**Motor for electric skateboard belt drives**

**Who and why**
- A skateboard maker needs a sensored brushless DC motor to drive a rear wheel through a belt.
- Riders start from a standstill, so the controller must know the rotor's position before it turns.

**Performance**
- 24 to 36 V battery; 200 rpm/V; 7,200 rpm unloaded at 36 V.
- 0.8 N m lasting, 1.9 N m in bursts; 600 W lasting output at 36 V.
- Belt pull of 250 N, 15 mm out from the mounting face. Bearings last 1,000 h at that pull and top speed.

**Size and mass**
- At most 55 mm across, cable exit aside, and 72 mm long behind the mounting face.
- At most 600 g with cables.

**Must fit**
- Metal bracket, 4 mm thick, 18 mm central opening: four M4 screws on a 38 mm circle, entering 6 mm. It sheds heat at 1 K/W in moving air.
- Pulley: 8 mm shaft standing out 25 mm, with a flat 18 mm long and 1.5 mm deep, and a 3 mm cross hole 10 mm from the tip.
- Controller: three 4 mm bullet plugs and a six-way plug of 2.0 mm pitch, at least 175 mm from the motor. It supplies 5 V, expects three open-collector position signals 120 electrical degrees apart and a 10 k thermistor, and cuts current back from 110 °C.

**Environment**
- Outdoors, with road grit and spray; no immersion.
- Housing from -10 °C at a cold start to 80 °C at full load.

**Volume and price**
- 5,000 a year, one version.
- Purchase price of 45 euros or less, with little money tied up in tooling.

**Design reasoning**

**What the belt and the rider ask**

The belt pull sizes shaft and bearings; the lasting torque sizes iron and copper. At 200 rpm/V the ideal torque constant is 0.048 N m/A. Allowing for losses I count on 0.046, so 18 A gives 0.83 N m and 43 A gives 1.98 N m. At 36 V, 18 A is 648 W in. With about 50 W of loss that leaves 600 W, without margin.

**Magnets outside, to stay within 72 mm**

An inner rotor within 55 mm must leave room for housing, yoke and slots, so its gap lies at a radius of about 15 mm. With the magnets outside, the gap lies at 20.25 mm. Torque for the same gap stress grows with radius squared, so the inner rotor needs 1.8 times the core length: 55 mm instead of 30. Coil ends and bearings then take it past 72 mm. The outer rotor wins, at 50 mm across and 65 mm long. Its can also backs the magnets: at 7,200 rpm each 4.2 g magnet presses outward with about 52 N.

Vents would cool the coils, but would let grit into a 0.5 mm air gap lined with magnets. The housing stays closed, and heat leaves through core, stator tube and base into the bracket.

**Twelve teeth, fourteen poles, eleven turns**

Twelve teeth and fourteen poles cog in 84 small steps a turn. Nine teeth and twelve poles would give 36 coarser ones, felt at a slow start.

Each tooth is 3 mm wide in a 30.1 mm stack. At 1.8 T it carries 0.163 mWb. Four teeth of 11 turns, seven pole pairs and a spread factor of 0.966 give 0.163 mWb × 44 × 7 × 0.966 = 0.048 V s/rad, or about 197 rpm/V in delta. Ten turns would give 217, twelve 181. Star would want a little over six turns, where one turn is a much larger step.

The wire is a single enamelled one with 0.9 mm of copper, or 0.64 mm². A phase is about 3.5 m long, so the hot resistance between two leads is about 0.084 Ω, and 18 A loses 27 W in copper. Iron takes the rest of the estimated 50 W.

The core is 86 stamped sheets of M270-35A, 0.35 mm thick. Sheets of 0.2 mm would lose less at 840 Hz, but need about 150 strokes a motor and dearer strip; the price decides against them. A 0.2 mm epoxy skin insulates slots and ends.

**Three signals from every second slot**

Hall sensors 120 mechanical degrees apart would give the right signals directly. Their board would then span most of the circle, where the three phase joints must lie. I put them 60 degrees apart instead. With seven pole pairs that is 420, so 60 electrical degrees, and inverting the middle signal on the board makes it 120. The board then covers only 148 degrees.

Without the inversion all three signals would agree in two of the six steps of an electrical turn, which a controller set for 120 degrees takes for a fault. A 2N7002 transistor on the board inverts the signal. A 10 k resistor holds its gate up at 5 V until the sensor pulls it down, and its open drain serves the controller like an open collector.

The sensors sit in dovetail pockets of the top nine sheets, within the magnets' reach and held out of the air gap. The board is soldered onto their legs afterwards, so the core alone sets the timing. The thermistor lies 8 mm down in a slot, against turns of two phases.

**Two unequal bearings under an overhung belt**

The bearing centres are 46.5 mm apart, and the belt pulls 20 mm beyond the front one. The front carries 250 × 66.5 / 46.5 = 358 N, the rear 108 N. A 608 of about 3.3 kN rating lasts (3,300 / 358)³ = 780 million turns, or 1,800 h at 7,200 rpm. A 688 in front, at about 1.3 kN, would last only some 110 h. At the rear the 688 lasts about 4,000 h under its 108 N, and it fits inside the stator tube.

The shaft is hardened 420 stainless steel. At the circlip groove, 7.6 mm across, bending is 250 × 16 / 43.1 = 93 MPa before the notch effect. The groove's roots therefore have a radius of 0.08 mm.

Both outer rings stop on shoulders of the base. The inner rings lie between a spacer on the rear cap's hub and a shim under the circlip. Picking the shim sets 0.05 to 0.2 mm of end play, so ±0.05 mm is close enough for the faces that add up to it.

**One base for bracket, bearings, core and cables**

Base and stator tube are one piece of 6061-T6, which keeps both bearing seats in line and leaves no joint between tube and flange to hold back the heat. A die casting would save metal, but its seats would still need turning, and 5,000 a year must also pay for the die. Turning from bar suits the price better.

The four M4 holes are blind. They end 7.5 mm down, with 0.8 mm of metal above the ring pocket that holds joints and board. Too long a screw stops there and does not reach a lead. The cable opening lies in line with one hole, so it dips inward by 20 degrees and passes under that hole's floor.

**A steel can on an aluminium cap**

The can is the magnets' return path, so it must be steel. Half a tooth's flux through a 2 mm wall 30 mm long is about 1.4 T; a 1 mm wall would saturate. It is turned from S235 tube. The cap carries no flux and is turned from 6061-T6, then hollowed between four ribs to save mass. Teeth on its spigot space the magnets, so gluing needs no separate comb.

The can ends 0.5 mm from the base. Behind that gap a skirt of the base reaches 2 mm into the can with 0.5 mm of radial clearance, and makes a labyrinth.

**Leads that cannot pull on the coils**

Three 14 AWG silicone leads and six sensor wires leave in one braid. Resin bonds each phase joint to the pocket's roof, where it takes a pull on the harness. The plugs sit about 195 mm from the housing.

**Assembly and service**

1. Bond and coat the stack, wind it, splice the leads, then fit sensors, thermistor and board.
2. Press shaft into cap, tighten the set screws, press on the can, glue the magnets and balance. Slip the rear spacer over the shaft.
3. Press the bearings into the base, lay in the key pin, feed the leads out and push the core home. Pot the joints.
4. Fit braid and sleeves, then guide the rotor in with a fixture, since the magnets pull hard. Fit shim, circlip and plugs.

Removing the circlip lets the rotor be drawn out to reach the bearings. The winding is bonded in and cannot be repaired.

**Check against the brief**

- Size: met; 50 mm across of 55 allowed, 65 mm long of 72.
- Mass: met by estimate as drawn, about 500 g of 600; to be weighed, and again with the thicker tube and wider core that full load calls for, which may add 100 g at most.
- 200 rpm/V and 7,200 rpm: to be tested; the sum gives 197 rpm/V, about 7,100 rpm. If the test agrees, the core must lose a sheet or two.
- 0.8 N m lasting: not shown. 18 A gives 0.83 N m, but on an estimated torque constant, and only in air up to about 30 °C; to be worked out for the wider core and tested.
- 1.9 N m: not shown. 43 A gives 1.98 N m on the same estimate, which leaves out further saturation of the teeth; that has to be calculated and tested, and the buyer asked how long a burst must last.
- 600 W at 36 V: to be tested, with no margin. At exactly 0.8 N m it is nearer 580 W. Any shortfall takes more than 18 A, which needs the better heat path described below.
- Belt pull: 93 MPa at the groove before its notch effect, which must still be set against the hardened steel's fatigue strength; fatigue there to be tested.
- Bearing life: met by calculation, 1,800 h against 1,000 at the front, which is the worse one; grit may shorten it.
- Bracket, pulley and plugs: met as drawn. Four M4 threads on a 38 mm circle are 6.4 mm deep for 6 mm of screw; the 8 mm shaft stands out 25 mm, its flat is 18 by 1.5 mm, its 3 mm hole 10 mm from the tip; the plugs are three 4 mm bullets and a six-way of 2.0 mm pitch.
- Signals and thermistor: places met by layout, and the middle signal is inverted on the board; signals and sensor order are to be tested on each motor.
- Cable reach: met, about 195 mm against 175.
- Housing at 80 °C under full load: missed. The bracket takes about 38 W, so in 25 °C air the base reaches about 65 °C and the winding 105 °C. With the base at 80 °C the winding would stand near 120 °C, and the controller cuts back from 110 °C. The rise from base to winding must therefore fall from 40 K to below 30 K: a thicker stator tube, with the core widened round it inside the 55 mm allowed and more copper in its wider slots, has to be worked out and tested, and will cost mass. The model that follows still has the thin tube, and can't be released until this is settled. The cold start is to be tested.
- Grit and spray: to be tested. The gap is open and the bearings only shielded; sealed ones of the same sizes must replace them before release.
- Price and tooling: not costed; quotes have to be obtained, also for hand winding and the sheets' stamping dies. Turned parts without casting dies, 0.35 mm sheet and stock bearings serve it.

The trade-offs are mine. The lasting rating holds only on the stated bracket, in moving air of at most about 30 °C. A 43 A burst heats the copper of a turning motor by about 7 K/s, and at full load the winding already stands near 105 °C, so a burst from there lasts about a second before the controller cuts back. Hand winding through openings of 1.6 mm, once coated, saves a winding machine but costs labour.

design.py (build123d, millimetres) builds the pieces and their assembly, and ends with product, the parts list, where each made piece names the folder of its shop programs. Its other words: bodies: what moves as one, the first standing still; joins: how the copies of a body hold; joints: a tree, each at 0 in the pose drawn; flexible: thin and springy; cables: drawn only; order: each copy with the way it comes from, and how far; show: about six seconds of the product at work; stands: false if it is held, hung or bolted down; mounted: what a wall, door or bench holds; part_of: the larger machine; in_place: wound, tied or threaded where it sits; carries: the load of its use; yearly: how many are made in a year; spec: the ratings, loads, sizes and flows of such a product; drives: what moves each axis; tolerances: datums, sizes and fits that matter, by piece. Part 1 of 2:

FILE: design.py
"""Sensored brushless outrunner 5065: 12 teeth, 14 magnets, 200 rpm/V."""

import functools
import math

from build123d import *


# Body
BODY_D = 50
BODY_LENGTH = 65  # rear face to mounting face
EDGE = 0.2  # broken edges
LEAD_IN = 0.3  # mouths and ends that are pushed together
ROOT_R = 0.2  # turned inside corners
AXIAL_BAND = 0.05  # plus or minus, on the faces that set running gap and end play

# Base
BASE_HEIGHT = 12.5
FACE_D = 44.5
CONE_HEIGHT = 10
MOUNT_PCD = 38  # four M4 on a 38 circle, as on the brackets for 50 mm motors
MOUNT_HOLES = 4
MOUNT_THREAD, MOUNT_DEPTH = 6.4, 7.5  # all four blind, for screws that go in 6; a longer one stops in metal
THREAD_D, THREAD_PITCH = 4, 0.7  # M4, for mounting holes and set screws
MOUNT_SINK_D = 4.3
BEARING_SUNK = 1.5  # front bearing under the face, at the foot of a 45 degree mouth
SLOT_WIDTH, SLOT_HEIGHT = 14, 7  # cable opening, in line with a mounting hole
SLOT_BELOW_FACE = 7.5  # at its mouth
SLOT_SLOPE, SLOT_SEAT, SLOT_DEPTH = 20, 1.4, 7.5  # it dips inward, under that hole's floor; to the heat-shrink's seat; in all
BRIDGE_WIDTH, BRIDGE_UP, PASSAGE_R = 6, 0.4, 1.6  # metal left round the hole, down to so far over the opening's middle
POCKET_D, BOSS_D, POCKET_BELOW_FACE = 43, 25, 8.3  # ring pocket for joints and sensor board
WIRE_WAY_D, WIRE_WAY_R, WIRE_WAY_ANGLE, WIRE_WAY_BELOW_FACE = 8, 17.3, 157, 6  # there the sensor wires pass over a lead
SKIRT_D, SKIRT_LENGTH = 45.4, 2.5  # reaches into the can: a labyrinth behind the running gap
NECK_D = 20  # its lower face seats the core
TUBE_D = 17.96  # 0.04 of play in the core for retaining compound
TUBE_BORE = 10
TUBE_END_Z = 11
UNDERCUT_WIDTH, UNDERCUT_D = 1.1, 17.5  # at the core's shoulder
SEAT_GRIP = 0.01  # both bearing seats are M7
FRONT_RELIEF_D, REAR_RELIEF_D, RELIEF_DEPTH = 19, 14, 1  # shoulders touch the outer rings only
PIN_D, PIN_LENGTH, PIN_Z = 1.5, 20, 18  # ISO 2338 pin that keys core to tube

# Bearings
FRONT_D, FRONT_WIDTH = 22, 7  # 608-2Z
FRONT_RING_D, FRONT_LIP_D, FRONT_RIM_D = 12.5, 11, 19.6  # inner ring, its ends, the shield's crimped rim
REAR_D, REAR_WIDTH = 16, 5  # 688-2Z
REAR_RING_D, REAR_LIP_D, REAR_RIM_D = 10.6, 9.8, 14.4
SHIELD_SUNK, SHIELD_T, SHIELD_GAP = 0.35, 0.3, 0.15
RIM_SLITS, RIM_SLIT, RIM_SLIT_ANGLE = 8, 0.2, 14  # in the rolled rim of a shield

# Shaft
SHAFT_D = 8
SHAFT_OUT = 25  # beyond the mounting face
SHAFT_CHAMFER = 0.4
FLAT_LENGTH, FLAT_DEPTH = 18, 1.5
FLAT_ROOT_R = 0.3
CROSS_HOLE_D, CROSS_HOLE_FROM_TIP = 3, 10
GROOVE_D, GROOVE_WIDTH = 7.6, 0.9  # DIN 471, shaft 8
GROOVE_ROOT_R = 0.08  # the largest that the standard allows, against fatigue under the belt's pull
PRESS_SEAT_D = 8.03  # 0.03 tight in the hub
SET_FLAT_DEPTH, SET_FLAT_LENGTH = 0.5, 5.5
WASHER_D, WASHER_BORE = 11, 8.1
SHIM_T = 0.5  # picked at assembly from 0.3 to 0.9, in steps of 0.1, for an end play of 0.05 to 0.2
CLIP_T, CLIP_BACK, CLIP_GAP = 0.8, 1.5, 1.6  # DIN 471 8 x 0.8
CLIP_LUG, CLIP_LUG_WIDTH, CLIP_HOLE_D = 3.2, 2.4, 1.2
CLIP_FLANK = 18  # the lugs widen into the ring
ROTOR_ANGLE = -10
CLIP_ANGLE = 8

# Can and rear cap
CAN_LENGTH = 45
CAN_BORE = 46
CAN_LEAD_IN = 0.5
MOUTH_BORE, MOUTH_DEPTH = 46.4, 8.5  # the bore beyond the magnets is no fit, and is coated like the outside
CAP_HEIGHT = 7
CAP_CHAMFER = 0.5
SPIGOT_D, SPIGOT_BORE = 46.05, 43  # 0.05 tight in the can
GLUE_GROOVE_D, GLUE_GROOVE_WIDTH = 45.8, 3  # holds retaining compound, and leaves the grip to the spigot's springy end
COMB_HEIGHT, COMB_PLAY = 2, 0.2  # teeth on the spigot space the magnets and key them to the cap
HUB_D, HUB_TOP = 15, 10
LIP_T, LIP_BORE = 1, 6.5  # the shaft stops on this lip
RIBS, RIB_WIDTH, CAP_FLOOR = 4, 7, 2.5
BAY_NOSE_R, BAY_CORNER_R = 7, 4.5  # bays between the ribs
BALANCE_PAD = 1  # on the floor of the bay between the set screws, it makes up for their holes
SET_SCREW_ANGLES = (45, 135)
SET_SCREW_Z, SET_SCREW_LENGTH = 3.7, 8
SOCKET_AF, SOCKET_DEPTH, POINT_CHAMFER = 2, 3.1, 0.5  # ISO 4026 M4
ACCESS_D, ACCESS_DEPTH = 4.2, 12

# Magnets
POLES = 14
MAGNET_WIDTH, MAGNET_LENGTH, MAGNET_BORE = 7.5, 30, 41
GLUE_LINE = 0.03
FILLER_BORE = 42

# Core and its insulation
TEETH = 12
CORE_D, CORE_BORE, CORE_Z = 40, 18, 13  # air gap 0.5
SHEET_T, SHEETS, SENSOR_SHEETS = 0.35, 86, 9  # the top nine are opened for the Hall sensors
TOOTH_WIDTH, SLOT_ROOT_R = 3, 1.7  # the slots' round bottoms leave a yoke of 1.7
SHOE_R, SHOE_SLOPE = 18.4, 25  # along the tooth to its shoe; the shoe's underside against the slot
OPENING = 2
SLOT_CORNER_R = 0.5
NOTCH_D = 1.6  # for the key pin
COAT_T, COAT_BORE = 0.2, 20.6  # epoxy on slots and ends; the seat for the base's neck stays bare

# Winding: 11 turns a tooth, A a b B C c a A B b c C in delta
WIRE_D, WIRE_PITCH = 0.9, 0.95
FIRST_TURN_R = 11.85
INNER_TURNS, OUTER_TURNS = 7, 4
FIRST_TOOTH = 120  # where tooth 1 points
WIRE_BEND_R = 1.5
PHASE_TEETH = [(0, 1), (1, -1), (6, -1), (7, 1)]  # in the order of winding: teeth on from the phase's first, and the hand
LINK_Z, END_Z = 47.5, 48.6  # over the coil ends lie the links from tooth to tooth, and over these the phases' ends
LINKS = [[(14.8, 14)], [(16, 62), (16, 88), (16.2, 114), (16.4, 138)], [(11.3, 196)]]  # corners: radius, angle from the first tooth
PHASE_ENDS = {"A": (1, (-1, 1, [(17, 120)]), (1, -1, [])),  # first tooth; for start and finish: joint, side in it, corners on the way
              "B": (9, (1, 1, [(16.2, 335), (17.8, 300)]), (0, 1, [])),
              "C": (5, (0, -1, []), (-1, -1, []))}

# Hall sensors, thermistor and their board
HALL_ANGLES = (-45, 15, 75)  # phases A, B, C: 420 = 60 electrical degrees apart; the board inverts B, which makes it 120
HALL_R, HALL_PLAY = 19.15, 0.1  # in dovetail pockets of the core
HALL_WIDTH, HALL_T, HALL_HEIGHT, HALL_BEVEL = 4.1, 1.5, 3, 0.7  # TO-92S
LEG, LEG_PITCH, LEG_PROUD, LEG_HOLE_D = 0.4, 1.27, 0.8, 0.75
NTC_ANGLE, NTC_R, NTC_SUNK = 45, 17.2, 8  # in a slot, against the turns of two phases
NTC_D, NTC_LENGTH, NTC_LEG_D, NTC_HOLE_D = 1.8, 4, 0.3, 0.65
BOARD_D, BOARD_BORE, BOARD_T, BOARD_Z = 42, 26, 1, 50.5  # 0.5 clear of boss and skirt
BOARD_OVERHANG, BOARD_CORNER_R = 14, 1  # degrees past the outer sensors
PAD_ANGLE, PAD_R, PAD_PITCH, PAD_HOLE_D = 60, 17.25, 2, 0.8  # two rows of three holes for the sensor wires
CHIP_R, INVERTER_ANGLE, PULL_UP_ANGLE = 17, -15, -5  # on top of the board, between the sensors of phases A and B
INVERTER_WIDTH, INVERTER_LENGTH, INVERTER_HEIGHT = 1.3, 2.9, 1  # SOT-23
FOOT_SPAN, FOOT_PITCH, FOOT_LENGTH, FOOT_WIDTH, FOOT_T = 2.4, 1.9, 0.7, 0.4, 0.15
PULL_UP_LENGTH, PULL_UP_WIDTH, PULL_UP_HEIGHT = 1.6, 0.8, 0.45  # 0603

# Harness
EXIT_R, SHRINK_END_R = 21.5, 22  # where the harness's way begins; the sleeve is cut off upright, inside the wall
HARNESS_WAY = [(0, SLOT_SLOPE, 180), (4, SLOT_SLOPE, 180), (8, 9, 180), (20, 8.5, 180), (30, 1, 180), (44, -8, 183),  # along, slope, heading
               (85, -52, 245), (106, -52, 270), (146.5, 0, 270), (170, 0, 270)]
SHRINK_WALL, BRAID_WALL = 0.5, 0.4
SHRINK_ROWS = [(0, 13.9, 6.9), (2, 13.9, 6.9), (4, 13.8, 6.9), (7, 13, 7), (10, 12.5, 7), (13, 12.5, 7), (16, 12.5, 7), (19, 12.6, 7.6), (22.3, 12.8, 8.8)]  # along, wide, high
BRAID_START = 11  # under the heat-shrink
BRAID_ROWS = [(22.3, 11.7, 7.7), (25, 12.3, 9.4), (28, 12.6, 10.3), (33, 12.8, 11.8), (38, 12.9, 12.8)]  # along, wide, high
WEAVE_STRANDS, WEAVE_STEP, WEAVE_DEPTH = 12, 1.6, 0.25
END_SHRINK_LENGTH, END_SHRINK_WIDTH, END_SHRINK_HEIGHT = 16, 12.5, 7
LEAD_D, SENSOR_WIRE_D = 3.2, 0.7  # silicone 14 AWG and PTFE 28 AWG
CABLE_BEND = 3  # diameters
LEAD_PITCH, LEAD_DOWN, EXIT_LEAD_DOWN = 3.22, 0.8, 1.35  # three leads side by side; under the middle of the braid, and of the opening
SENSOR_WIRES, SENSOR_WIRE_PITCH = 6, 0.8  # a bundle three wide and two high
BUNDLE, EXIT_BUNDLE = (-1.6, 1.6), (-4.5, 1.1)  # its middle across the braid, and across the opening
BUNDLE_TURN_R, BUNDLE_TURN_Z, BUNDLE_Z = 18.8, 57.5, 55.5  # where it turns off over a lead; its height round the pocket
BUNDLE_WAY = [(19.2, 98), (19.8, 122), (19.8, 147)]  # corners: radius, angle
SPLICE_D, SPLICE_BORE, SPLICE_LENGTH = 3.2, 2.2, 6
JOINT_SLEEVE_D, JOINT_SLEEVE_LENGTH = 3.8, 8
JOINTS = {-1: (14.7, 130, 5), 0: (14.7, 216, 5), 1: (18.8, 254, 8.5)}  # in the ring pocket: radius, angle, and how far off the lead's last corner lies
JOINT_Z = 54.2
POTTING_WIDTH, POTTING_LENGTH = 4.2, 4
BULLET_D, BULLET_LENGTH, BULLET_SLIT = 4, 11, 0.4  # 4 mm bullet plug
CUP_D, CUP_LENGTH, CUP_DEPTH = 4.6, 7, 5
BOOT_D, BOOT_LENGTH = 5.4, 13
PLUG_WIDTH, PLUG_T, PLUG_LENGTH, PLUG_PITCH = 13.8, 4.5, 6.85, 2  # JST PHR-6, for the six-way sensor socket of skateboard controllers
PLUG_WALL, CAVITY, PIN_HOLE = 1, 1.5, 0.7
FREE_LEAD, BULLET_PITCH, PLUG_ASIDE = 30, 7, -12  # beyond the last sleeve

# Ratings
RATED_TORQUE, PEAK_TORQUE = 0.8, 1.9  # 0.046 N m/A: 18 A lasting, 43 A in a burst
# The lasting rating holds in moving air, bolted to a metal bracket of 1 K/W or better: of 50 W of loss the bracket takes 38, the base reaches 65 C
# and the winding 105 C at 25 C. The thermistor ends a burst: the controller cuts the current back from 110 C, and off at 125 C.
TOP_RPM = 7200  # unloaded, 200 rpm/V at 36 V
BELT_PULL, BELT_OUT = 250, 15  # newtons on the shaft, so far from the face

# What follows from these
BASE_Z = BODY_LENGTH - BASE_HEIGHT
FRONT_TOP = BODY_LENGTH - BEARING_SUNK
FRONT_SEAT_D, REAR_SEAT_D = FRONT_D - SEAT_GRIP, REAR_D - SEAT_GRIP
CORE_LENGTH = SHEETS * SHEET_T
CORE_TOP = CORE_Z + CORE_LENGTH
SHAFT_LENGTH = BODY_LENGTH + SHAFT_OUT - LIP_T
GROOVE_Z = FRONT_TOP + SHIM_T
SPACER_T = TUBE_END_Z - HUB_TOP
COMB_TOP = CORE_Z + COMB_HEIGHT
GRIP_Z = CAP_HEIGHT + GLUE_GROOVE_WIDTH
BALANCE_ANGLE = sum(SET_SCREW_ANGLES) / 2
SKIRT_Z = BASE_Z - SKIRT_LENGTH
POCKET_TOP = BODY_LENGTH - POCKET_BELOW_FACE
MOUTH_R = (FACE_D + (BODY_D - FACE_D) * SLOT_BELOW_FACE / CONE_HEIGHT) / 2
LEG_TOP = BOARD_Z + BOARD_T + LEG_PROUD
SENSOR_SHEET_Z = CORE_TOP - SENSOR_SHEETS * SHEET_T
HALL_Z, NTC_Z = SENSOR_SHEET_Z + COAT_T, CORE_TOP - NTC_SUNK
TOOTH_ANGLE = 360 / TEETH
SLOT_APEX = TOOTH_WIDTH / 2 / math.sin(math.pi / TEETH)
UP = (Align.CENTER, Align.CENTER, Align.MIN)


def sin(degrees):
    return math.sin(math.radians(degrees))


def cos(degrees):
    return math.cos(math.radians(degrees))


def tan(degrees):
    return math.tan(math.radians(degrees))


def polar(r, angle, z=0):
    return Vector(r * cos(angle), r * sin(angle), z)


def corners(sketch, *places):
    """The corners of a section that lie at these (radius, height)."""
    return [sketch.vertices().sort_by_distance((r, h, 0))[0] for r, h in places]


def sleeve(outside, bore, length):
    with BuildPart() as part:
        with BuildSketch():
            Circle(outside / 2)
            Circle(bore / 2, mode=Mode.SUBTRACT)
        extrude(amount=length)
    return part.part


# ---------------------------------------------------------------- stator

def across_opening(depth):
    """The plane across the cable opening so far in from its mouth, on the base: x level, y upward, z outward."""
    way = polar(cos(SLOT_SLOPE), 180, sin(SLOT_SLOPE))
    return Plane(Vector(-MOUTH_R, 0, -SLOT_BELOW_FACE) - way * depth, x_dir=(0, -1, 0), z_dir=way)


def cable_passage():
    """The opening behind the heat-shrink's seat: the leads pass under the mounting hole's floor, the sensor wires beside it."""
    with BuildSketch() as passage:
        SlotOverall(SLOT_WIDTH, SLOT_HEIGHT)
        with Locations((0, BRIDGE_UP)):
            Rectangle(BRIDGE_WIDTH, SLOT_HEIGHT, align=(Align.CENTER, Align.MIN), mode=Mode.SUBTRACT)
        fillet(passage.vertices().filter_by_position(Axis.Y, 0, BRIDGE_UP), LEAD_IN)
        offset(amount=-PASSAGE_R)  # in and out again: the cutter's round corners
        offset(amount=PASSAGE_R)
    return passage.sketch


def make_base():
    """Mounting face at z = 0, stator tube downward."""
    shoulder, end, skirt = CORE_TOP - BODY_LENGTH, TUBE_END_Z - BODY_LENGTH, SKIRT_Z - BODY_LENGTH
    front, rear, passage = -BEARING_SUNK - FRONT_WIDTH, end + REAR_WIDTH, cable_passage()
    with BuildPart() as base:
        with BuildSketch(Plane.XZ) as section:
            Polygon((FRONT_SEAT_D / 2 + BEARING_SUNK, 0), (FACE_D / 2, 0), (BODY_D / 2, -CONE_HEIGHT), (BODY_D / 2, -BASE_HEIGHT),
                    (SKIRT_D / 2, -BASE_HEIGHT), (SKIRT_D / 2, skirt), (NECK_D / 2, skirt),
                    (NECK_D / 2, shoulder), (UNDERCUT_D / 2, shoulder), (UNDERCUT_D / 2, shoulder - UNDERCUT_WIDTH),
                    (TUBE_D / 2, shoulder - UNDERCUT_WIDTH), (TUBE_D / 2, end), (REAR_SEAT_D / 2, end), (REAR_SEAT_D / 2, rear),
                    (REAR_RELIEF_D / 2, rear), (REAR_RELIEF_D / 2, rear + RELIEF_DEPTH), (TUBE_BORE / 2, rear + RELIEF_DEPTH),
                    (TUBE_BORE / 2, front - RELIEF_DEPTH), (FRONT_RELIEF_D / 2, front - RELIEF_DEPTH), (FRONT_RELIEF_D / 2, front),
                    (FRONT_SEAT_D / 2, front), (FRONT_SEAT_D / 2, -BEARING_SUNK), align=None)
            chamfer(corners(section, (FACE_D / 2, 0)), EDGE)
            fillet(corners(section, (SKIRT_D / 2, -BASE_HEIGHT), (NECK_D / 2, skirt), (FRONT_SEAT_D / 2, front), (REAR_SEAT_D / 2, rear)), ROOT_R)
            chamfer(corners(section, (BODY_D / 2, -BASE_HEIGHT), (SKIRT_D / 2, skirt), (TUBE_D / 2, end), (REAR_SEAT_D / 2, end)), LEAD_IN)
        revolve(axis=Axis.Z)
        with BuildSketch(Plane.XY.offset(skirt)):  # ring pocket
            Circle(POCKET_D / 2)
            Circle(BOSS_D / 2, mode=Mode.SUBTRACT)
        extrude(amount=POCKET_TOP - SKIRT_Z, mode=Mode.SUBTRACT)
        with BuildSketch(Plane.XY.offset(-POCKET_BELOW_FACE)):  # way for the sensor wires
            with Locations(polar(WIRE_WAY_R, WIRE_WAY_ANGLE)):
                Circle(WIRE_WAY_D / 2)
        extrude(amount=POCKET_BELOW_FACE - WIRE_WAY_BELOW_FACE, mode=Mode.SUBTRACT)
        with BuildSketch(across_opening(SLOT_SEAT)):  # cable opening
            SlotOverall(SLOT_WIDTH, SLOT_HEIGHT)
        extrude(amount=SLOT_DEPTH, mode=Mode.SUBTRACT)
        with BuildSketch(across_opening(SLOT_SEAT)):
            add(passage)
        extrude(amount=SLOT_SEAT - SLOT_DEPTH, mode=Mode.SUBTRACT)
        with PolarLocations(MOUNT_PCD / 2, MOUNT_HOLES):
            CounterSinkHole(THREAD_D / 2, MOUNT_SINK_D / 2, depth=MOUNT_THREAD, counter_sink_angle=90)
            Hole((THREAD_D - THREAD_PITCH) / 2, depth=MOUNT_DEPTH)
        with BuildSketch(Plane.XZ):  # groove for the key pin
            with Locations((-CORE_BORE / 2, PIN_Z + PIN_LENGTH / 2 - BODY_LENGTH)):
                SlotCenterToCenter(PIN_LENGTH, PIN_D, rotation=90)
            split(bisect_by=Plane.YZ.offset(-CORE_BORE / 2))
        revolve(axis=Axis((-CORE_BORE / 2, 0, 0), (0, 0, 1)), mode=Mode.SUBTRACT)
    return base.part


def inner_ring(ring_d, lip_d, width):
    step = SHIELD_SUNK + SHIELD_T + SHIELD_GAP
    with BuildPart() as ring:
        Cylinder(lip_d / 2, width, align=UP)
        with Locations((0, 0, step)):
            Cylinder(ring_d / 2, width - 2 * step, align=UP)
        Cylinder(SHAFT_D / 2, width, align=UP, mode=Mode.SUBTRACT)
        chamfer(ring.edges().filter_by(GeomType.CIRCLE).group_by(SortBy.RADIUS)[0], EDGE)
    return ring.part


def outer_ring(outside, rim_d, ring_d, lip_d, width):
    """With both shields, each rolled into the ring at its rim."""
    bead = SHIELD_SUNK
    with BuildPart() as ring:
        with BuildSketch(Plane.XZ) as section:
            Polygon((ring_d / 2 + SHIELD_GAP, width / 2), (ring_d / 2 + SHIELD_GAP, SHIELD_SUNK + SHIELD_T), (lip_d / 2 + SHIELD_GAP, SHIELD_SUNK + SHIELD_T),
                    (lip_d / 2 + SHIELD_GAP, SHIELD_SUNK), (rim_d / 2, SHIELD_SUNK), (rim_d / 2, 0), (outside / 2, 0), (outside / 2, width / 2), align=None)
            chamfer(corners(section, (outside / 2, 0)), LEAD_IN)
            with Locations((rim_d / 2 - bead - SHIELD_GAP, SHIELD_SUNK + 0.05)):
                Circle(bead)
            mirror(about=Plane.XZ.offset(-width / 2))
        revolve(axis=Axis.Z)
        with Locations((0, 0, 0), (0, 0, width)):
            with PolarLocations(rim_d / 2 - bead - SHIELD_GAP, RIM_SLITS, RIM_SLIT_ANGLE):
                Box(2 * bead + SHIELD_GAP, RIM_SLIT, 2 * SHIELD_SUNK, mode=Mode.SUBTRACT)
    return ring.part


def make_front_bearing_inner_ring():
    return inner_ring(FRONT_RING_D, FRONT_LIP_D, FRONT_WIDTH)


def make_front_bearing_outer_ring():
    return outer_ring(FRONT_D, FRONT_RIM_D, FRONT_RING_D, FRONT_LIP_D, FRONT_WIDTH)


def make_rear_bearing_inner_ring():
    return inner_ring(REAR_RING_D, REAR_LIP_D, REAR_WIDTH)


def make_rear_bearing_outer_ring():
    return outer_ring(REAR_D, REAR_RIM_D, REAR_RING_D, REAR_LIP_D, REAR_WIDTH)


def make_key_pin():
    with BuildPart() as pin:
        Cylinder(PIN_D / 2, PIN_LENGTH, align=UP)
        chamfer(pin.edges().filter_by(GeomType.CIRCLE), PIN_D / 10)
    return pin.part


def on_flank(along):
    """A place on the flank of a tooth, seen from the slot beside it, which lies along x."""
    half = TOOTH_ANGLE / 2
    return along * cos(half) + TOOTH_WIDTH / 2 * sin(half), along * sin(half) - TOOTH_WIDTH / 2 * cos(half)


def slot_corners(pocket):
    """Round a winding slot from where its flanks would meet, each corner with its radius. A pocket's lips lie over a Hall sensor's bevels."""
    shoe, room, outside = on_flank(SHOE_R), HALL_PLAY + COAT_T, CORE_D / 2 + SHEET_T
    half = HALL_WIDTH / 2 + room if pocket else OPENING / 2
    lip = HALL_R + HALL_T / 2 - HALL_BEVEL + room * tan(45 / 2)
    mouth = [(lip, half, SLOT_CORNER_R), (outside, half - (outside - lip), 0)] if pocket else [(outside, half, 0)]
    side = [(*shoe, SLOT_CORNER_R), (shoe[0] + (shoe[1] - half) * tan(SHOE_SLOPE), half, 0), *mouth]
    return [(SLOT_APEX, 0, SLOT_ROOT_R), *[(x, -y, r) for x, y, r in side], *side[::-1]]


def slot_angles():
    return [(k + 0.5) * TOOTH_ANGLE for k in range(TEETH)]


def is_pocket(angle, sensors):
    return sensors and angle in [a % 360 for a in HALL_ANGLES]


def winding_slot(pocket, coat):
    with BuildSketch() as slot:
        Polygon(*[(x, y) for x, y, r in slot_corners(pocket)], align=None)
        for x, y, r in slot_corners(pocket):
            if r:
                fillet(corners(slot, (x, y)), r)
        if coat:
            offset(amount=-coat)
    return slot.sketch


def core_outline(sensors, coat=0):
    slots = [winding_slot(is_pocket(angle, sensors), coat).rotate(Axis.Z, angle) for angle in slot_angles()]
    with BuildSketch() as outline:
        Circle(CORE_D / 2)
        Circle((COAT_BORE if coat else CORE_BORE) / 2, mode=Mode.SUBTRACT)
        with Locations((-CORE_BORE / 2, 0)):
            Circle(NOTCH_D / 2, mode=Mode.SUBTRACT)
        add(slots, mode=Mode.SUBTRACT)
    return outline.sketch


def lamination(sensors):
    outline = core_outline(sensors)
    with BuildPart() as sheet:
        extrude(outline, amount=SHEET_T)
    return sheet.part


def make_lamination():
    return lamination(sensors=False)


def make_sensor_lamination():
    return lamination(sensors=True)


def make_core_coat():
    """Epoxy powder, fused onto the bonded stack in a fluid bed: one skin over slots, shoes, openings and both ends. Bore and tooth tips are masked"""
    layers = [(core_outline(False, COAT_T), CORE_Z - COAT_T, HALL_Z, Mode.ADD), (core_outline(True, COAT_T), HALL_Z, CORE_TOP + COAT_T, Mode.ADD),
              (core_outline(False), CORE_Z, SENSOR_SHEET_Z, Mode.SUBTRACT), (core_outline(True), SENSOR_SHEET_Z, CORE_TOP, Mode.SUBTRACT)]
    with BuildPart() as coat:
        for outline, low, high, mode in layers:
            with BuildSketch(Plane.XY.offset(low)):
                add(outline)
            extrude(amount=high - low, mode=mode)
    return coat.part


def conductors():
    """Where the wire passes along the tooth, in the order of winding: outward in the first layer, back in the second."""
    first = TOOTH_WIDTH / 2 + COAT_T + WIRE_D / 2
    second = first + WIRE_PITCH
    turns = [FIRST_TURN_R + k * WIRE_PITCH for k in range(INNER_TURNS)]
    places = [(x, side * first) for x in turns for side in (1, -1)]
    places[-1] = (turns[-1], -second)
    return places + [(x, side * second) for x in turns[-2::-1][:OUTER_TURNS] for side in (1, -1)]


def bent(points, radius):
    """The straights and arcs of a wire that is led round these corners."""
    edges, at = [], points[0]
    for before, corner, after in zip(points, points[1:], points[2:]):
        come, go = (corner - before).normalized(), (after - corner).normalized()
        reach = radius * tan(come.get_angle(go) / 2)
        edges += [Edge.make_line(at, corner - come * reach), Edge.make_tangent_arc(corner - come * reach, come, corner + go * reach)]
        at = corner + go * reach
    return edges + [Edge.make_line(at, points[-1])]


def at_height(point, z):
    return Vector(point.X, point.Y, z)


def tooth_turns(places):
    """Half round one end of the tooth, along the slot, half round the other end, and so on; it begins and ends below."""
    ends, edges = (CORE_Z - COAT_T, CORE_TOP + COAT_T), []
    for k, (place, following) in enumerate(zip(places, places[1:])):
        if k:
            edges.append(Edge.make_line(at_height(place, ends[1 - k % 2]), at_height(place, ends[k % 2])))
        edges.append(Edge.make_tangent_arc(at_height(place, ends[k % 2]), (0, 0, 1 if k % 2 else -1), at_height(following, ends[k % 2])))
    return edges


def phase_end(place, joint, side, way):
    """Corners from a slot, over the links, up into the ring pocket and into a splice."""
    across = side * (SPLICE_BORE - WIRE_D - GLUE_LINE) / 2 * (1 if JOINTS[joint][1] > 180 else -1)
    foot, tip = ((joint_place(joint) * Pos(across, 0, z)).position for z in (-WIRE_BEND_R - EDGE, JOINT_SLEEVE_LENGTH / 2))
    return [at_height(place, CORE_Z - COAT_T), at_height(place, END_Z), *[polar(r, angle, END_Z) for r, angle in way], at_height(foot, END_Z), foot, tip]


def phase_path(phase):
    """One unbroken wire from splice to splice. It enters each of its four teeth at the root of the inner layer, and leaves from the outer one."""
    tooth, start, finish = PHASE_ENDS[phase]
    first = FIRST_TOOTH + (tooth - 1) * TOOTH_ANGLE
    teeth = [[Vector(x, hand * y).rotate(Axis.Z, first + step * TOOTH_ANGLE) for x, y in conductors()] for step, hand in PHASE_TEETH]
    edges = bent(phase_end(teeth[0][0], *start)[::-1], WIRE_BEND_R)
    for places, following, link in zip(teeth, teeth[1:], LINKS):
        up, down = ([at_height(place, z) for z in (CORE_Z - COAT_T, LINK_Z)] for place in (places[-1], following[0]))
        edges += tooth_turns(places) + bent([*up, *[polar(r, first + angle, LINK_Z) for r, angle in link], *down[::-1]], WIRE_BEND_R)
    return edges + tooth_turns(teeth[-1]) + bent(phase_end(teeth[-1][-1], *finish), WIRE_BEND_R)


def phase_coil(phase):
    """Wound straight onto the coated core, and varnished there"""
    path = phase_path(phase)
    with BuildPart() as coil:
        with BuildSketch(Plane(path[0] @ 0, z_dir=path[0] % 0)):
            Circle(WIRE_D / 2)
        sweep(path=Wire(path))
    return coil.part


def make_coil_a():
    return phase_coil("A")


def make_coil_b():
    return phase_coil("B")


def make_coil_c():
    return phase_coil("C")


def beside(angle, r, across):
    return polar(r, angle) + polar(across, angle + 90)


def wire_hole(k):
    """Where sensor wire k enters the board: pairs from the inside outward."""
    return beside(PAD_ANGLE, PAD_R + (k // 2 - 1) * PAD_PITCH, (0.5 - k % 2) * PAD_PITCH)


def board_arc(outside, bore, short=0):
    first, sweep = HALL_ANGLES[0] - BOARD_OVERHANG + short, HALL_ANGLES[-1] - HALL_ANGLES[0] + 2 * (BOARD_OVERHANG - short)
    with BuildSketch() as arc:
        Circle(outside / 2)
        Circle(bore / 2, mode=Mode.SUBTRACT)
        Polygon((0, 0), *[polar(BOARD_D, first + sweep * k / 2) for k in range(3)], align=None, mode=Mode.INTERSECT)
    return arc.sketch


def make_sensor_board():
    """An arc, away from the phase joints. It is soldered onto the sensors once they sit in the core, so the core alone places it; then it is lacquered"""
    arc = board_arc(BOARD_D, BOARD_BORE)
    with BuildPart() as board:
        with BuildSketch() as outline:
            add(arc)
            fillet(outline.vertices(), BOARD_CORNER_R)
            with Locations(*[beside(angle, HALL_R, k * LEG_PITCH) for angle in HALL_ANGLES for k in (-1, 0, 1)]):
                Circle(LEG_HOLE_D / 2, mode=Mode.SUBTRACT)
            with Locations(*[beside(NTC_ANGLE, NTC_R, k * LEG_PITCH / 2) for k in (-1, 1)]):
                Circle(NTC_HOLE_D / 2, mode=Mode.SUBTRACT)
            with Locations(*[wire_hole(k) for k in range(SENSOR_WIRES)]):
                Circle(PAD_HOLE_D / 2, mode=Mode.SUBTRACT)
        extrude(amount=BOARD_T)
    return board.part


def make_board_bedding():
    """A bead between the board's inner edge and the base's boss, laid once the core is home"""
    arc = board_arc(BOARD_BORE, BOSS_D, short=BOARD_OVERHANG / 2)
    with BuildPart() as bead:
        extrude(arc, amount=BOARD_T)
    return bead.part


def make_thermistor():
    """The bead's tip at z = 0, legs upward"""
    with BuildPart() as thermistor:
        Cylinder(NTC_D / 2, NTC_LENGTH, align=UP)
        fillet(thermistor.edges().sort_by(Axis.Z)[0], NTC_D / 3)
        with Locations((0, 0, NTC_LENGTH)):
            with GridLocations(0, LEG_PITCH, 1, 2):
                Cylinder(NTC_LEG_D / 2, LEG_TOP - NTC_Z - NTC_LENGTH, align=UP)
    return thermistor.part


def make_signal_inverter():
    """Its three feet stand on the board at z = 0, the drain toward +x"""
    reach = (FOOT_SPAN - FOOT_LENGTH) / 2
    with BuildPart() as inverter:
        with Locations((0, 0, FOOT_T / 2)):
            Box(INVERTER_WIDTH, INVERTER_LENGTH, INVERTER_HEIGHT, align=UP)
        with Locations((reach, 0, 0), (-reach, FOOT_PITCH / 2, 0), (-reach, -FOOT_PITCH / 2, 0)):
            Box(FOOT_LENGTH, FOOT_WIDTH, FOOT_T, align=UP)
    return inverter.part


def make_pull_up_resistor():
    with BuildPart() as resistor:
        Box(PULL_UP_LENGTH, PULL_UP_WIDTH, PULL_UP_HEIGHT, align=UP)
    return resistor.part


def make_hall_sensor():
    """Marked face toward +x, legs upward"""
    with BuildPart() as sensor:
        with BuildSketch() as case:
            Rectangle(HALL_T, HALL_WIDTH)
            chamfer(case.vertices().group_by(Axis.X)[-1], HALL_BEVEL)
        extrude(amount=HALL_HEIGHT)
        with GridLocations(0, LEG_PITCH, 1, 3):
            Box(LEG, LEG, LEG_TOP - HALL_Z, align=UP)
    return sensor.part


# ---------------------------------------------------------------- rotor

def make_shaft():
    """Rear end at z = 0, the pulley's flat toward -y."""
    seat, groove = HUB_TOP - LIP_T, GROOVE_Z - LIP_T
    with BuildPart() as shaft:
        with BuildSketch(Plane.XZ) as section:
            Polygon((0, 0), (PRESS_SEAT_D / 2, 0), (PRESS_SEAT_D / 2, seat), (SHAFT_D / 2, seat), (SHAFT_D / 2, SHAFT_LENGTH), (0, SHAFT_LENGTH), align=None)
            chamfer(corners(section, (PRESS_SEAT_D / 2, 0), (SHAFT_D / 2, SHAFT_LENGTH)), SHAFT_CHAMFER)
            with Locations((GROOVE_D / 2, groove)):
                RectangleRounded(SHAFT_D, GROOVE_WIDTH, GROOVE_ROOT_R, align=Align.MIN, mode=Mode.SUBTRACT)
        revolve(axis=Axis.Z)
        with BuildSketch(Plane.YZ):  # the pulley's flat
            with Locations((FLAT_DEPTH - SHAFT_D / 2, SHAFT_LENGTH - FLAT_LENGTH)):
                RectangleRounded(SHAFT_D, 2 * FLAT_LENGTH, FLAT_ROOT_R, align=(Align.MAX, Align.MIN))
        extrude(amount=SHAFT_D, both=True, mode=Mode.SUBTRACT)
        with Locations(Plane.XZ):
            with Locations((0, SHAFT_LENGTH - CROSS_HOLE_FROM_TIP)):
                Hole(CROSS_HOLE_D / 2)
        with Locations(*[Rot(0, 0, a) * Pos(SHAFT_D / 2 - SET_FLAT_DEPTH, 0) for a in SET_SCREW_ANGLES]):  # flats for the set screws
            Box(SHAFT_D, SHAFT_D, SET_FLAT_LENGTH, align=(Align.MIN, Align.CENTER, Align.MIN), mode=Mode.SUBTRACT)
    return shaft.part


def cap_bay():
    """The hollow between two ribs, along x."""
    half = 180 / RIBS
    nose = RIB_WIDTH / 2 / sin(half)
    with BuildSketch() as bay:
        Polygon((nose, 0), Vector(nose, 0) + polar(BODY_D, -half), Vector(nose, 0) + polar(BODY_D, half), align=None)
        Circle(SPIGOT_BORE / 2, mode=Mode.INTERSECT)
        fillet(bay.vertices().filter_by(lambda corner: abs(corner.Y) > 1), BAY_CORNER_R)
        fillet(corners(bay, (nose, 0)), BAY_NOSE_R)
    return bay.sketch


def make_rear_cap():
    """Rear face at z = 0."""
    bay = cap_bay()
    with BuildPart() as cap:
        with BuildSketch(Plane.XZ) as section:
            Polygon((LIP_BORE / 2, 0), (BODY_D / 2, 0), (BODY_D / 2, CAP_HEIGHT), (GLUE_GROOVE_D / 2, CAP_HEIGHT), (GLUE_GROOVE_D / 2, GRIP_Z),
                    (SPIGOT_D / 2, GRIP_Z), (SPIGOT_D / 2, COMB_TOP), (SPIGOT_BORE / 2, COMB_TOP),
                    (SPIGOT_BORE / 2, CAP_HEIGHT), (HUB_D / 2, CAP_HEIGHT), (HUB_D / 2, HUB_TOP), (SHAFT_D / 2, HUB_TOP), (SHAFT_D / 2, LIP_T), (LIP_BORE / 2, LIP_T), align=None)
            chamfer(corners(section, (BODY_D / 2, 0)), CAP_CHAMFER)
            chamfer(corners(section, (BODY_D / 2, CAP_HEIGHT)), EDGE / 2)
            chamfer(corners(section, (SPIGOT_D / 2, COMB_TOP), (SHAFT_D / 2, HUB_TOP)), LEAD_IN)
            fillet(corners(section, (SHAFT_D / 2, LIP_T)), ROOT_R)
        revolve(axis=Axis.Z)
        with BuildSketch(Plane.XY.offset(CAP_FLOOR)):
            with PolarLocations(0, RIBS):
                add(bay)
        extrude(amount=CAP_HEIGHT - CAP_FLOOR, mode=Mode.SUBTRACT)
        with BuildSketch(Plane.XY.offset(CAP_FLOOR)):  # balance pad
            add(bay, rotation=BALANCE_ANGLE)
        extrude(amount=BALANCE_PAD)
        with BuildSketch(Plane.XY.offset(CORE_Z)):  # a notch for each magnet
            with PolarLocations(CAN_BORE / 2, POLES):
                Rectangle(MAGNET_WIDTH, MAGNET_WIDTH + COMB_PLAY)
        extrude(amount=COMB_HEIGHT, mode=Mode.SUBTRACT)
        with Locations(*[Plane(polar(BODY_D / 2, a, SET_SCREW_Z), z_dir=polar(1, a)) for a in SET_SCREW_ANGLES]):
            CounterBoreHole(THREAD_D / 2, ACCESS_D / 2, ACCESS_DEPTH, depth=BODY_D / 2)
    return cap.part


def make_can():
    """The end that sits on the cap at z = 0."""
    step = CAN_LENGTH - MOUTH_DEPTH
    with BuildPart() as can:
        with BuildSketch(Plane.XZ) as section:
            Polygon((CAN_BORE / 2, 0), (BODY_D / 2, 0), (BODY_D / 2, CAN_LENGTH), (MOUTH_BORE / 2, CAN_LENGTH), (MOUTH_BORE / 2, step),
                    (CAN_BORE / 2, step - CAN_LEAD_IN), align=None)
            chamfer(section.vertices().group_by(Axis.X)[-1], EDGE)
            chamfer(corners(section, (CAN_BORE / 2, 0)), CAN_LEAD_IN)
            chamfer(corners(section, (MOUTH_BORE / 2, CAN_LENGTH)), LEAD_IN)
        revolve(axis=Axis.Z)
    return can.part


def arc_magnet():
    """An arc about the motor's axis, magnetised through its thickness"""
    with BuildPart() as magnet:
        with BuildSketch():
            Circle(CAN_BORE / 2 - GLUE_LINE)
            Circle(MAGNET_BORE / 2, mode=Mode.SUBTRACT)
            Rectangle(CAN_BORE, MAGNET_WIDTH, align=(Align.MIN, Align.CENTER), mode=Mode.INTERSECT)
        extrude(amount=MAGNET_LENGTH)
    return magnet.part


def make_north_magnet():
    return arc_magnet()


def make_south_magnet():
    return arc_magnet()


def make_magnet_filler():
    """Cured between two magnets, above the cap's teeth"""
    half = 180 / POLES
    apex = Vector(MAGNET_WIDTH / 2 / sin(half), 0)
    with BuildPart() as filler:
        with BuildSketch():
            Circle(CAN_BORE / 2)
            Circle(FILLER_BORE / 2, mode=Mode.SUBTRACT)
            Polygon(apex, apex + polar(CAN_BORE, -half), apex + polar(CAN_BORE, half), align=None, mode=Mode.INTERSECT)
        extrude(amount=MAGNET_LENGTH - COMB_HEIGHT)
    return filler.part


def make_set_screw():
    """ISO 4026, top face at z = 0"""
    with BuildPart() as screw:
        Cylinder(THREAD_D / 2, SET_SCREW_LENGTH, align=(Align.CENTER, Align.CENTER, Align.MAX))
        chamfer(screw.edges().sort_by(Axis.Z)[0], POINT_CHAMFER)
        with BuildSketch():
            RegularPolygon(SOCKET_AF / 2, 6, major_radius=False)
        extrude(amount=-SOCKET_DEPTH, mode=Mode.SUBTRACT)
    return screw.part


def make_rear_spacer():
    return sleeve(WASHER_D, WASHER_BORE, SPACER_T)


def make_front_shim():
    return sleeve(WASHER_D, WASHER_BORE, SHIM_T)


def make_circlip():
    """Sprung into its groove, the gap toward -y."""
    inner, across = GROOVE_D / 2, (CLIP_GAP + CLIP_LUG_WIDTH) / 2
    with BuildPart() as clip:
        with BuildSketch() as flat:
            with Locations((0, 0.2 * CLIP_BACK)):
                Circle(inner + 0.8 * CLIP_BACK)  # off centre: the ring thins toward its lugs
            tip, root = (across + CLIP_HOLE_D / 2, -inner - CLIP_LUG), (across + CLIP_HOLE_D / 2 + (inner / 2 + CLIP_LUG) * tan(CLIP_FLANK), -inner / 2)
            Polygon(tip, root, (-root[0], root[1]), (-tip[0], tip[1]), align=None)
            Circle(inner + CLIP_LUG, mode=Mode.INTERSECT)
            Circle(inner, mode=Mode.SUBTRACT)
            Rectangle(CLIP_GAP, inner + 2 * CLIP_LUG, align=(Align.CENTER, Align.MAX), mode=Mode.SUBTRACT)
            fillet(flat.vertices(), 0.15 * CLIP_BACK)
            down = math.sqrt((inner + CLIP_LUG - CLIP_HOLE_D) ** 2 - across**2)
            with Locations((-across, -down), (across, -down)):
                Circle(CLIP_HOLE_D / 2, mode=Mode.SUBTRACT)  # for the pliers
        extrude(amount=CLIP_T)
        with Locations(Plane.XY, Plane((0, 0, CLIP_T), z_dir=(0, 0, -1))):  # the bore's broken edges clear the groove's roots
            Cone(inner + GROOVE_ROOT_R, inner, GROOVE_ROOT_R, align=UP, mode=Mode.SUBTRACT)
    return clip.part


# ---------------------------------------------------------------- harness

EXIT = Pos(-EXIT_R, 0, BODY_LENGTH - SLOT_BELOW_FACE - (MOUTH_R - EXIT_R) * tan(SLOT_SLOPE))
HARNESS_END = HARNESS_WAY[-1][0]


def between(rows, along):
    """The sizes of a table at a place between its rows."""
    for (s0, *a), (s1, *b) in zip(rows, rows[1:]):
        if along <= s1:
            return [u + (v - u) * (along - s0) / (s1 - s0) for u, v in zip(a, b)]
    return rows[-1][1:]


def harness_heading(along):
    slope, heading = between(HARNESS_WAY, along)
    return polar(cos(slope), heading, sin(slope))


@functools.cache
def across_harness(along):
    """The plane across the harness so far from the exit: x level, y upward."""
    steps, way = 200, harness_heading(along)
    at = sum((harness_heading(along * (k + 0.5) / steps) for k in range(steps)), Vector()) * (along / steps)
    return Plane(at, x_dir=Vector(0, 0, 1).cross(way), z_dir=way)


def shrunk_tube(rows):
    with BuildPart() as tube:
        for wall, mode in ((0, Mode.ADD), (SHRINK_WALL, Mode.SUBTRACT)):
            for along, wide, high in rows:
                with BuildSketch(across_harness(along)):
                    SlotOverall(wide - 2 * wall, high - 2 * wall)
            loft(mode=mode)
        split(bisect_by=Plane.YZ.offset(EXIT_R - SHRINK_END_R), keep=Keep.BOTTOM)
    return tube.part


def end_shrink_rows():
    """The last sleeve flares over the braid as the first one does"""
    first, flare = HARNESS_END - END_SHRINK_LENGTH, SHRINK_ROWS[-1][0]
    rows = [(first + flare - along, wide, high) for along, wide, high in SHRINK_ROWS[:3:-1]]
    return rows + [(HARNESS_END, END_SHRINK_WIDTH, END_SHRINK_HEIGHT)]


def make_exit_heat_shrink():
    return shrunk_tube(SHRINK_ROWS)


def make_end_heat_shrink():
    return shrunk_tube(end_shrink_rows())


def braid_size(along):
    """Width and height of the braid: squeezed under the sleeves, round between them."""
    along = min(along, HARNESS_END - END_SHRINK_LENGTH + SHRINK_ROWS[-1][0] - along)
    squeeze = 2 * SHRINK_WALL + 0.1
    return between([(s, wide - squeeze, high - squeeze) for s, wide, high in SHRINK_ROWS[:-1]] + BRAID_ROWS, along)


def braid_outline(along, wall, ripple):
    """A closed curve round the braid, over its strands and between them in turn."""
    wide, high = braid_size(along)
    straight, r, points = (wide - high) / 2, high / 2 - wall, []
    for k in range(2 * WEAVE_STRANDS):
        side, s = (1, -1)[k >= WEAVE_STRANDS], (k % WEAVE_STRANDS) / WEAVE_STRANDS * (2 * straight + math.pi * high / 2)
        turn = min(max(s - straight, 0) / (high / 2), math.pi)
        x = min(s, straight) - max(s - straight - math.pi * high / 2, 0)
        out = r + ripple * (-1) ** k
        points.append(across_harness(along).from_local_coords((side * (x + out * math.sin(turn)), -side * out * math.cos(turn))))
    return Wire([Edge.make_spline(points, periodic=True, parameters=list(range(len(points) + 1)))])


def make_braided_sleeve():
    flare = SHRINK_ROWS[-1][0]
    end = HARNESS_END - END_SHRINK_LENGTH + flare - BRAID_START
    steps = round((end - BRAID_START) / WEAVE_STEP)
    places = [BRAID_START + (end - BRAID_START) * k / steps for k in range(steps + 1)]
    bare = [flare + WEAVE_STEP < along < HARNESS_END - END_SHRINK_LENGTH - WEAVE_STEP for along in places]
    outside = [braid_outline(along, 0, WEAVE_DEPTH * (-1) ** k * bare[k]) for k, along in enumerate(places)]
    inside = [braid_outline(along, BRAID_WALL, 0) for along in places]
    with BuildPart() as braid:
        skins = [Face.make_surface_from_curves(a.edge(), b.edge()) for rings in (outside, inside) for a, b in zip(rings, rings[1:])]
        add(Solid(Shell([*skins, *(Face(outside[k], [inside[k]]) for k in (0, -1))])))
    return braid.part


def make_phase_splice():
    return sleeve(SPLICE_D, SPLICE_BORE, SPLICE_LENGTH)


def make_joint_sleeve():
    return sleeve(JOINT_SLEEVE_D, SPLICE_D, JOINT_SLEEVE_LENGTH)


def make_lead_potting():
    """Cured round a joint and up to the pocket's roof, where it takes a pull on the lead"""
    with BuildPart() as potting:
        with BuildSketch(Plane.XY.offset((JOINT_SLEEVE_LENGTH - POTTING_LENGTH) / 2)):
            Circle(POTTING_WIDTH / 2)
            Rectangle(POTTING_WIDTH, POCKET_TOP - JOINT_Z, align=(Align.CENTER, Align.MIN))
            Circle(JOINT_SLEEVE_D / 2, mode=Mode.SUBTRACT)
        extrude(amount=POTTING_LENGTH)
    return potting.part


def make_bullet_plug():
    """Solder cup from z = 0, then the slit pin"""
    with BuildPart() as plug:
        Cylinder(CUP_D / 2, CUP_LENGTH, align=UP)
        with Locations((0, 0, CUP_LENGTH)):
            Cylinder(BULLET_D / 2, BULLET_LENGTH, align=UP)
        fillet(plug.edges().sort_by(Axis.Z)[-1], BULLET_D / 4)
        Cylinder(LEAD_D / 2, CUP_DEPTH, align=UP, mode=Mode.SUBTRACT)
        with Locations(*[Pos(0, 0, CUP_LENGTH + BULLET_D / 2) * Rot(0, 0, a) for a in (0, 90)]):
            Box(CUP_D, BULLET_SLIT, BULLET_LENGTH, align=UP, mode=Mode.SUBTRACT)
    return plug.part


def make_plug_boot():
    """Shrunk over the cup, which begins at z = 0, and down onto the lead"""
    wall, back = (BOOT_D - CUP_D) / 2, CUP_LENGTH - BOOT_LENGTH
    inside = [(CUP_D / 2, CUP_LENGTH), (CUP_D / 2, 0), (LEAD_D / 2, back / 3), (LEAD_D / 2, back)]
    with BuildPart() as boot:
        with BuildSketch(Plane.XZ):
            Polygon(*inside, *[(r + wall, z) for r, z in inside[::-1]], align=None)
        revolve(axis=Axis.Z)
    return boot.part


def make_sensor_plug():
    """Six ways along x; the wires enter at z = 0"""
    with BuildPart() as plug:
        Box(PLUG_WIDTH, PLUG_T, PLUG_LENGTH, align=UP)
        with Locations((0, PLUG_T / 2, PLUG_WALL)):  # two keys stay standing beside this recess
            Box(PLUG_WIDTH - 2 * PLUG_PITCH, 2 * PLUG_WALL, PLUG_LENGTH, align=UP, mode=Mode.SUBTRACT)
        with GridLocations(PLUG_PITCH, 0, SENSOR_WIRES, 1):
            Box(CAVITY, CAVITY, PLUG_LENGTH - PLUG_WALL, align=UP, mode=Mode.SUBTRACT)
            Box(PIN_HOLE, PIN_HOLE, PLUG_LENGTH, align=UP, mode=Mode.SUBTRACT)
    return plug.part


def joint_place(k):
    """Phase joint -1, 0 or 1: the end that the winding enters, y upward, z toward the cable opening."""
    r, angle, _ = JOINTS[k]
    way = polar(1, angle + (-90 if angle > 180 else 90))
    return Plane(polar(r, angle, JOINT_Z) - way * JOINT_SLEEVE_LENGTH / 2, x_dir=Vector(0, 0, 1).cross(way), z_dir=way).location


def floor_place(aside, height):
    """Where a plug lies beyond the harness."""
    end = EXIT * across_harness(HARNESS_END).location
    return end * Pos(aside, height - end.position.Z, FREE_LEAD)


def bullet_place(k):
    return floor_place((k + 1) * BULLET_PITCH, BOOT_D / 2)


PLUG_PLACE = floor_place(PLUG_ASIDE, PLUG_T / 2)
PHASES = (-1, 0, 1)


# ---------------------------------------------------------------- wiring

def stop(at, way):
    return ["stator", [round(v, 2) for v in at], [round(v, 3) for v in Vector(way).normalized()]]


def stop_in(place, x, y, z):
    return stop((place * Pos(x, y, z)).position, Plane(place).z_dir)


def stops_along(points, d):
    """A cable of that diameter, led round these corners."""
    edges = bent(points, CABLE_BEND * d)
    return [stop(points[0], edges[0] % 0), *[stop(arc @ t, arc % t) for arc in edges[1::2] for t in ((0, 0.5, 1) if arc.length > d else (0.5,))],
            stop(points[-1], edges[-1] % 1)]


def in_opening(x, y, along):
    return (EXIT * across_harness(0).location * Pos(x, y, along)).position


def down_to(x, y, z):
    """Where a cable that runs in along the opening has come down to that height."""
    return in_opening(x, y, (z - in_opening(x, y, 0).Z) / sin(SLOT_SLOPE))


def along_harness(x, y):
    steps = round((HARNESS_END - BRAID_START) / 10)
    return [stop_in(EXIT * across_harness(BRAID_START + (HARNESS_END - BRAID_START) * k / steps).location, x, y, 0) for k in range(steps + 1)]


def lead_corners(k):
    """From a splice, round the pocket and out under the mounting hole's floor."""
    x, y = k * LEAD_PITCH, -EXIT_LEAD_DOWN
    in_line = [(joint_place(k) * Pos(0, 0, JOINT_SLEEVE_LENGTH / 2 + z)).position for z in (SPLICE_LENGTH / 2, JOINTS[k][2])]
    return [*in_line, down_to(x, y, JOINT_Z), in_opening(x, y, HARNESS_WAY[1][0])]


def phase_lead(k):
    return [*stops_along(lead_corners(k), LEAD_D), *along_harness(k * LEAD_PITCH, -LEAD_DOWN),
            *[stop_in(bullet_place(k), 0, 0, z) for z in (CUP_LENGTH - BOOT_LENGTH, CUP_DEPTH)]]


def in_bundle(k):
    """Sensor wire k from the bundle's middle: outward in the pocket, and upward."""
    return (k // 2 - 1) * SENSOR_WIRE_PITCH, (k % 2 - 0.5) * SENSOR_WIRE_PITCH


def sensor_corners(k):
    """From the board's hole k, round the pocket, over a lead and out beside the mounting hole."""
    (out, up), hole = in_bundle(k), wire_hole(k)
    x, y = EXIT_BUNDLE[0] - out, EXIT_BUNDLE[1] + up
    level = down_to(x, y, BUNDLE_TURN_Z + up)
    turn = Vector(-math.sqrt((BUNDLE_TURN_R + out) ** 2 - x**2), level.Y, level.Z)
    way = [at_height(hole, BUNDLE_Z + up), *[polar(r + out, angle, BUNDLE_Z + up) for r, angle in BUNDLE_WAY]]
    return [at_height(hole, BOARD_Z + BOARD_T), *way, turn, level, in_opening(x, y, HARNESS_WAY[1][0])]

def sensor_wire(k):
    (out, up), way = in_bundle(k), (SENSOR_WIRES - 1) / 2 - k
    floor = [stop_in(PLUG_PLACE, way * PLUG_PITCH, 0, z) for z in (-PLUG_PITCH, PLUG_LENGTH / 2)]
    return stops_along(sensor_corners(k), SENSOR_WIRE_D) + along_harness(BUNDLE[0] - out, BUNDLE[1] + up) + floor


if __name__ == "__main__":
    rotor = Rot(0, 0, ROTOR_ANGLE)
    sheet, sensor_sheet, hall = make_lamination(), make_sensor_lamination(), make_hall_sensor()
    north, south, filler, set_screw = make_north_magnet(), make_south_magnet(), make_magnet_filler(), make_set_screw()
    splice, joint_sleeve, potting, bullet, boot = make_phase_splice(), make_joint_sleeve(), make_lead_potting(), make_bullet_plug(), make_plug_boot()
    assembly = Compound(children=[
        Location((0, 0, BODY_LENGTH)) * make_base(),  # Base-1
        Location((0, 0, FRONT_TOP - FRONT_WIDTH)) * make_front_bearing_outer_ring(),  # Front bearing outer ring-1
        Location((0, 0, FRONT_TOP - FRONT_WIDTH)) * make_front_bearing_inner_ring(),  # Front bearing inner ring-1
        Location((0, 0, TUBE_END_Z)) * make_rear_bearing_outer_ring(),  # Rear bearing outer ring-1
        Location((0, 0, TUBE_END_Z)) * make_rear_bearing_inner_ring(),  # Rear bearing inner ring-1
        Location((-CORE_BORE / 2, 0, PIN_Z)) * make_key_pin(),  # Key pin-1
        *[Pos(0, 0, CORE_Z + k * SHEET_T) * sheet for k in range(SHEETS - SENSOR_SHEETS)],  # Lamination
        *[Pos(0, 0, SENSOR_SHEET_Z + k * SHEET_T) * sensor_sheet for k in range(SENSOR_SHEETS)],  # Sensor lamination
        make_core_coat(),  # Core coat-1
        make_coil_a(),  # Coil A-1
        make_coil_b(),  # Coil B-1
        make_coil_c(),  # Coil C-1
        Location((0, 0, BOARD_Z)) * make_sensor_board(),  # Sensor board-1
        Location((0, 0, BOARD_Z)) * make_board_bedding(),  # Board bedding-1
        Rot(0, 0, NTC_ANGLE) * Location((NTC_R, 0, NTC_Z)) * make_thermistor(),  # Thermistor-1
        Rot(0, 0, INVERTER_ANGLE) * Location((CHIP_R, 0, BOARD_Z + BOARD_T)) * make_signal_inverter(),  # Signal inverter-1
        Rot(0, 0, PULL_UP_ANGLE) * Location((CHIP_R, 0, BOARD_Z + BOARD_T)) * make_pull_up_resistor(),  # Pull-up resistor-1
        *[Rot(0, 0, a) * Pos(HALL_R, 0, HALL_Z) * hall for a in HALL_ANGLES],  # Hall sensor
        rotor * Location((0, 0, LIP_T)) * make_shaft(),  # Shaft-1
        rotor * make_rear_cap(),  # Rear cap-1
        *[rotor * Rot(0, 0, a) * Pos(SHAFT_D / 2 - SET_FLAT_DEPTH + SET_SCREW_LENGTH, 0, SET_SCREW_Z) * Rot(0, 90, 0) * set_screw for a in SET_SCREW_ANGLES],  # Set screw with thread lock
        rotor * Location((0, 0, CAP_HEIGHT)) * make_can(),  # Can-1
        *[rotor * Pos(0, 0, CORE_Z) * Rot(0, 0, k * 360 / POLES) * north for k in range(0, POLES, 2)],  # North magnet
        *[rotor * Pos(0, 0, CORE_Z) * Rot(0, 0, k * 360 / POLES) * south for k in range(1, POLES, 2)],  # South magnet
        *[rotor * Pos(0, 0, COMB_TOP) * Rot(0, 0, (k + 0.5) * 360 / POLES) * filler for k in range(POLES)],  # Magnet filler
        Location((0, 0, HUB_TOP)) * make_rear_spacer(),  # Rear spacer-1
        Location((0, 0, FRONT_TOP)) * make_front_shim(),  # Front shim-1
        Location((0, 0, GROOVE_Z), (0, 0, CLIP_ANGLE)) * make_circlip(),  # Circlip-1
        *[joint_place(k) * Pos(0, 0, (JOINT_SLEEVE_LENGTH - SPLICE_LENGTH) / 2) * splice for k in PHASES],  # Phase splice
        *[joint_place(k) * joint_sleeve for k in PHASES],  # Joint sleeve
        *[joint_place(k) * potting for k in PHASES],  # Lead potting
        EXIT * make_exit_heat_shrink(),  # Exit heat-shrink-1
        EXIT * make_braided_sleeve(),  # Braided sleeve-1
        EXIT * make_end_heat_shrink(),  # End heat-shrink-1
        *[bullet_place(k) * bullet for k in PHASES],  # Bullet plug
        *[bullet_place(k) * boot for k in PHASES],  # Plug boot
        PLUG_PLACE * make_sensor_plug(),  # Sensor plug-1
    ])


def copies(piece, count):
    return [f"{piece}-{k + 1}" for k in range(count)]


def made(folder, material, finish, **more):
    return {"folder": folder, "material": material, "finish": finish, **more}


STACK = copies("Lamination", SHEETS - SENSOR_SHEETS) + copies("Sensor lamination", SENSOR_SHEETS)
COILS, HALLS = [f"Coil {phase}-1" for phase in PHASE_ENDS], copies("Hall sensor", 3)
NORTH, SOUTH = copies("North magnet", POLES // 2), copies("South magnet", POLES // 2)
MAGNETS, FILLERS, SET_SCREWS = NORTH + SOUTH, copies("Magnet filler", POLES), copies("Set screw with thread lock", 2)
SPLICES, JOINT_SLEEVES, POTTINGS = copies("Phase splice", 3), copies("Joint sleeve", 3), copies("Lead potting", 3)
BULLETS, BOOTS = copies("Bullet plug", 3), copies("Plug boot", 3)
CHIPS = ["Signal inverter-1", "Pull-up resistor-1"]
FRONT_BEARING, REAR_BEARING = ([f"{end} bearing {ring} ring-1" for ring in ("outer", "inner")] for end in ("Front", "Rear"))
ABOVE, BELOW = [0, 0, 1], [0, 0, -1]

product = {
    "name": "Sensored brushless outrunner motor 5065, 200 rpm/V",
    "yearly": 5000,
    "pieces": {
        "Base": made("base", "aluminium 6061-T6", "black anodised"),
        "Lamination": made("lamination", "electrical steel M270-35A", "steel"),
        "Sensor lamination": made("sensor_lamination", "electrical steel M270-35A", "steel"),
        **{f"Coil {phase}": made(f"coil_{phase.lower()}", "copper", "copper", flexible=True) for phase in PHASE_ENDS},
        "Sensor board": made("sensor_board", "FR4", "green"),
        "Shaft": made("shaft", "stainless steel 420", "stainless steel"),
        "Rear cap": made("rear_cap", "aluminium 6061-T6", "black anodised"),
        "Can": made("can", "mild steel S235", "black paint"),  # electrocoated
        "Rear spacer": made("rear_spacer", "brass C260", "brass"),
        "Front shim": made("front_shim", "brass C260", "brass"),
        "Front bearing outer ring": {"bought": "BEARING 608", "material": "bearing steel", "finish": "nickel"},  # only its shields are plated
        "Front bearing inner ring": {"bought": "BEARING 608", "finish": "steel"},
        "Rear bearing outer ring": {"bought": "BEARING 688", "finish": "steel"},
        "Rear bearing inner ring": {"bought": "BEARING 688", "finish": "steel"},
        "Key pin": {"bought": "ISO2338 1.5x20"},
        "Set screw with thread lock": {"bought": "ISO4026 M4x8", "finish": "blackened steel"},
        "Circlip": {"bought": "shaft circlip DIN 471 8 x 0.8, groove 7.6 x 0.9", "material": "spring steel", "finish": "blackened spring steel", "grams": 0.235, "flexible": True},
        "North magnet": {"bought": "arc magnet NdFeB N42SH 30 x 7.5 x 2.5, north pole inside, red dot, nickel plated, 150 C", "material": "NdFeB", "finish": "nickel", "grams": 4.2},
        "South magnet": {"bought": "arc magnet NdFeB N42SH 30 x 7.5 x 2.5, south pole inside, nickel plated, 150 C", "material": "NdFeB", "finish": "nickel", "grams": 4.2},
        "Core coat": {"bought": "insulating epoxy resin powder, fused on 0.2 thick, 180 C", "material": "epoxy resin", "finish": "green plastic", "grams": 2.9},
        "Magnet filler": {"bought": "two-part epoxy resin with microballoons", "material": "epoxy resin", "finish": "grey plastic", "grams": 0.1},
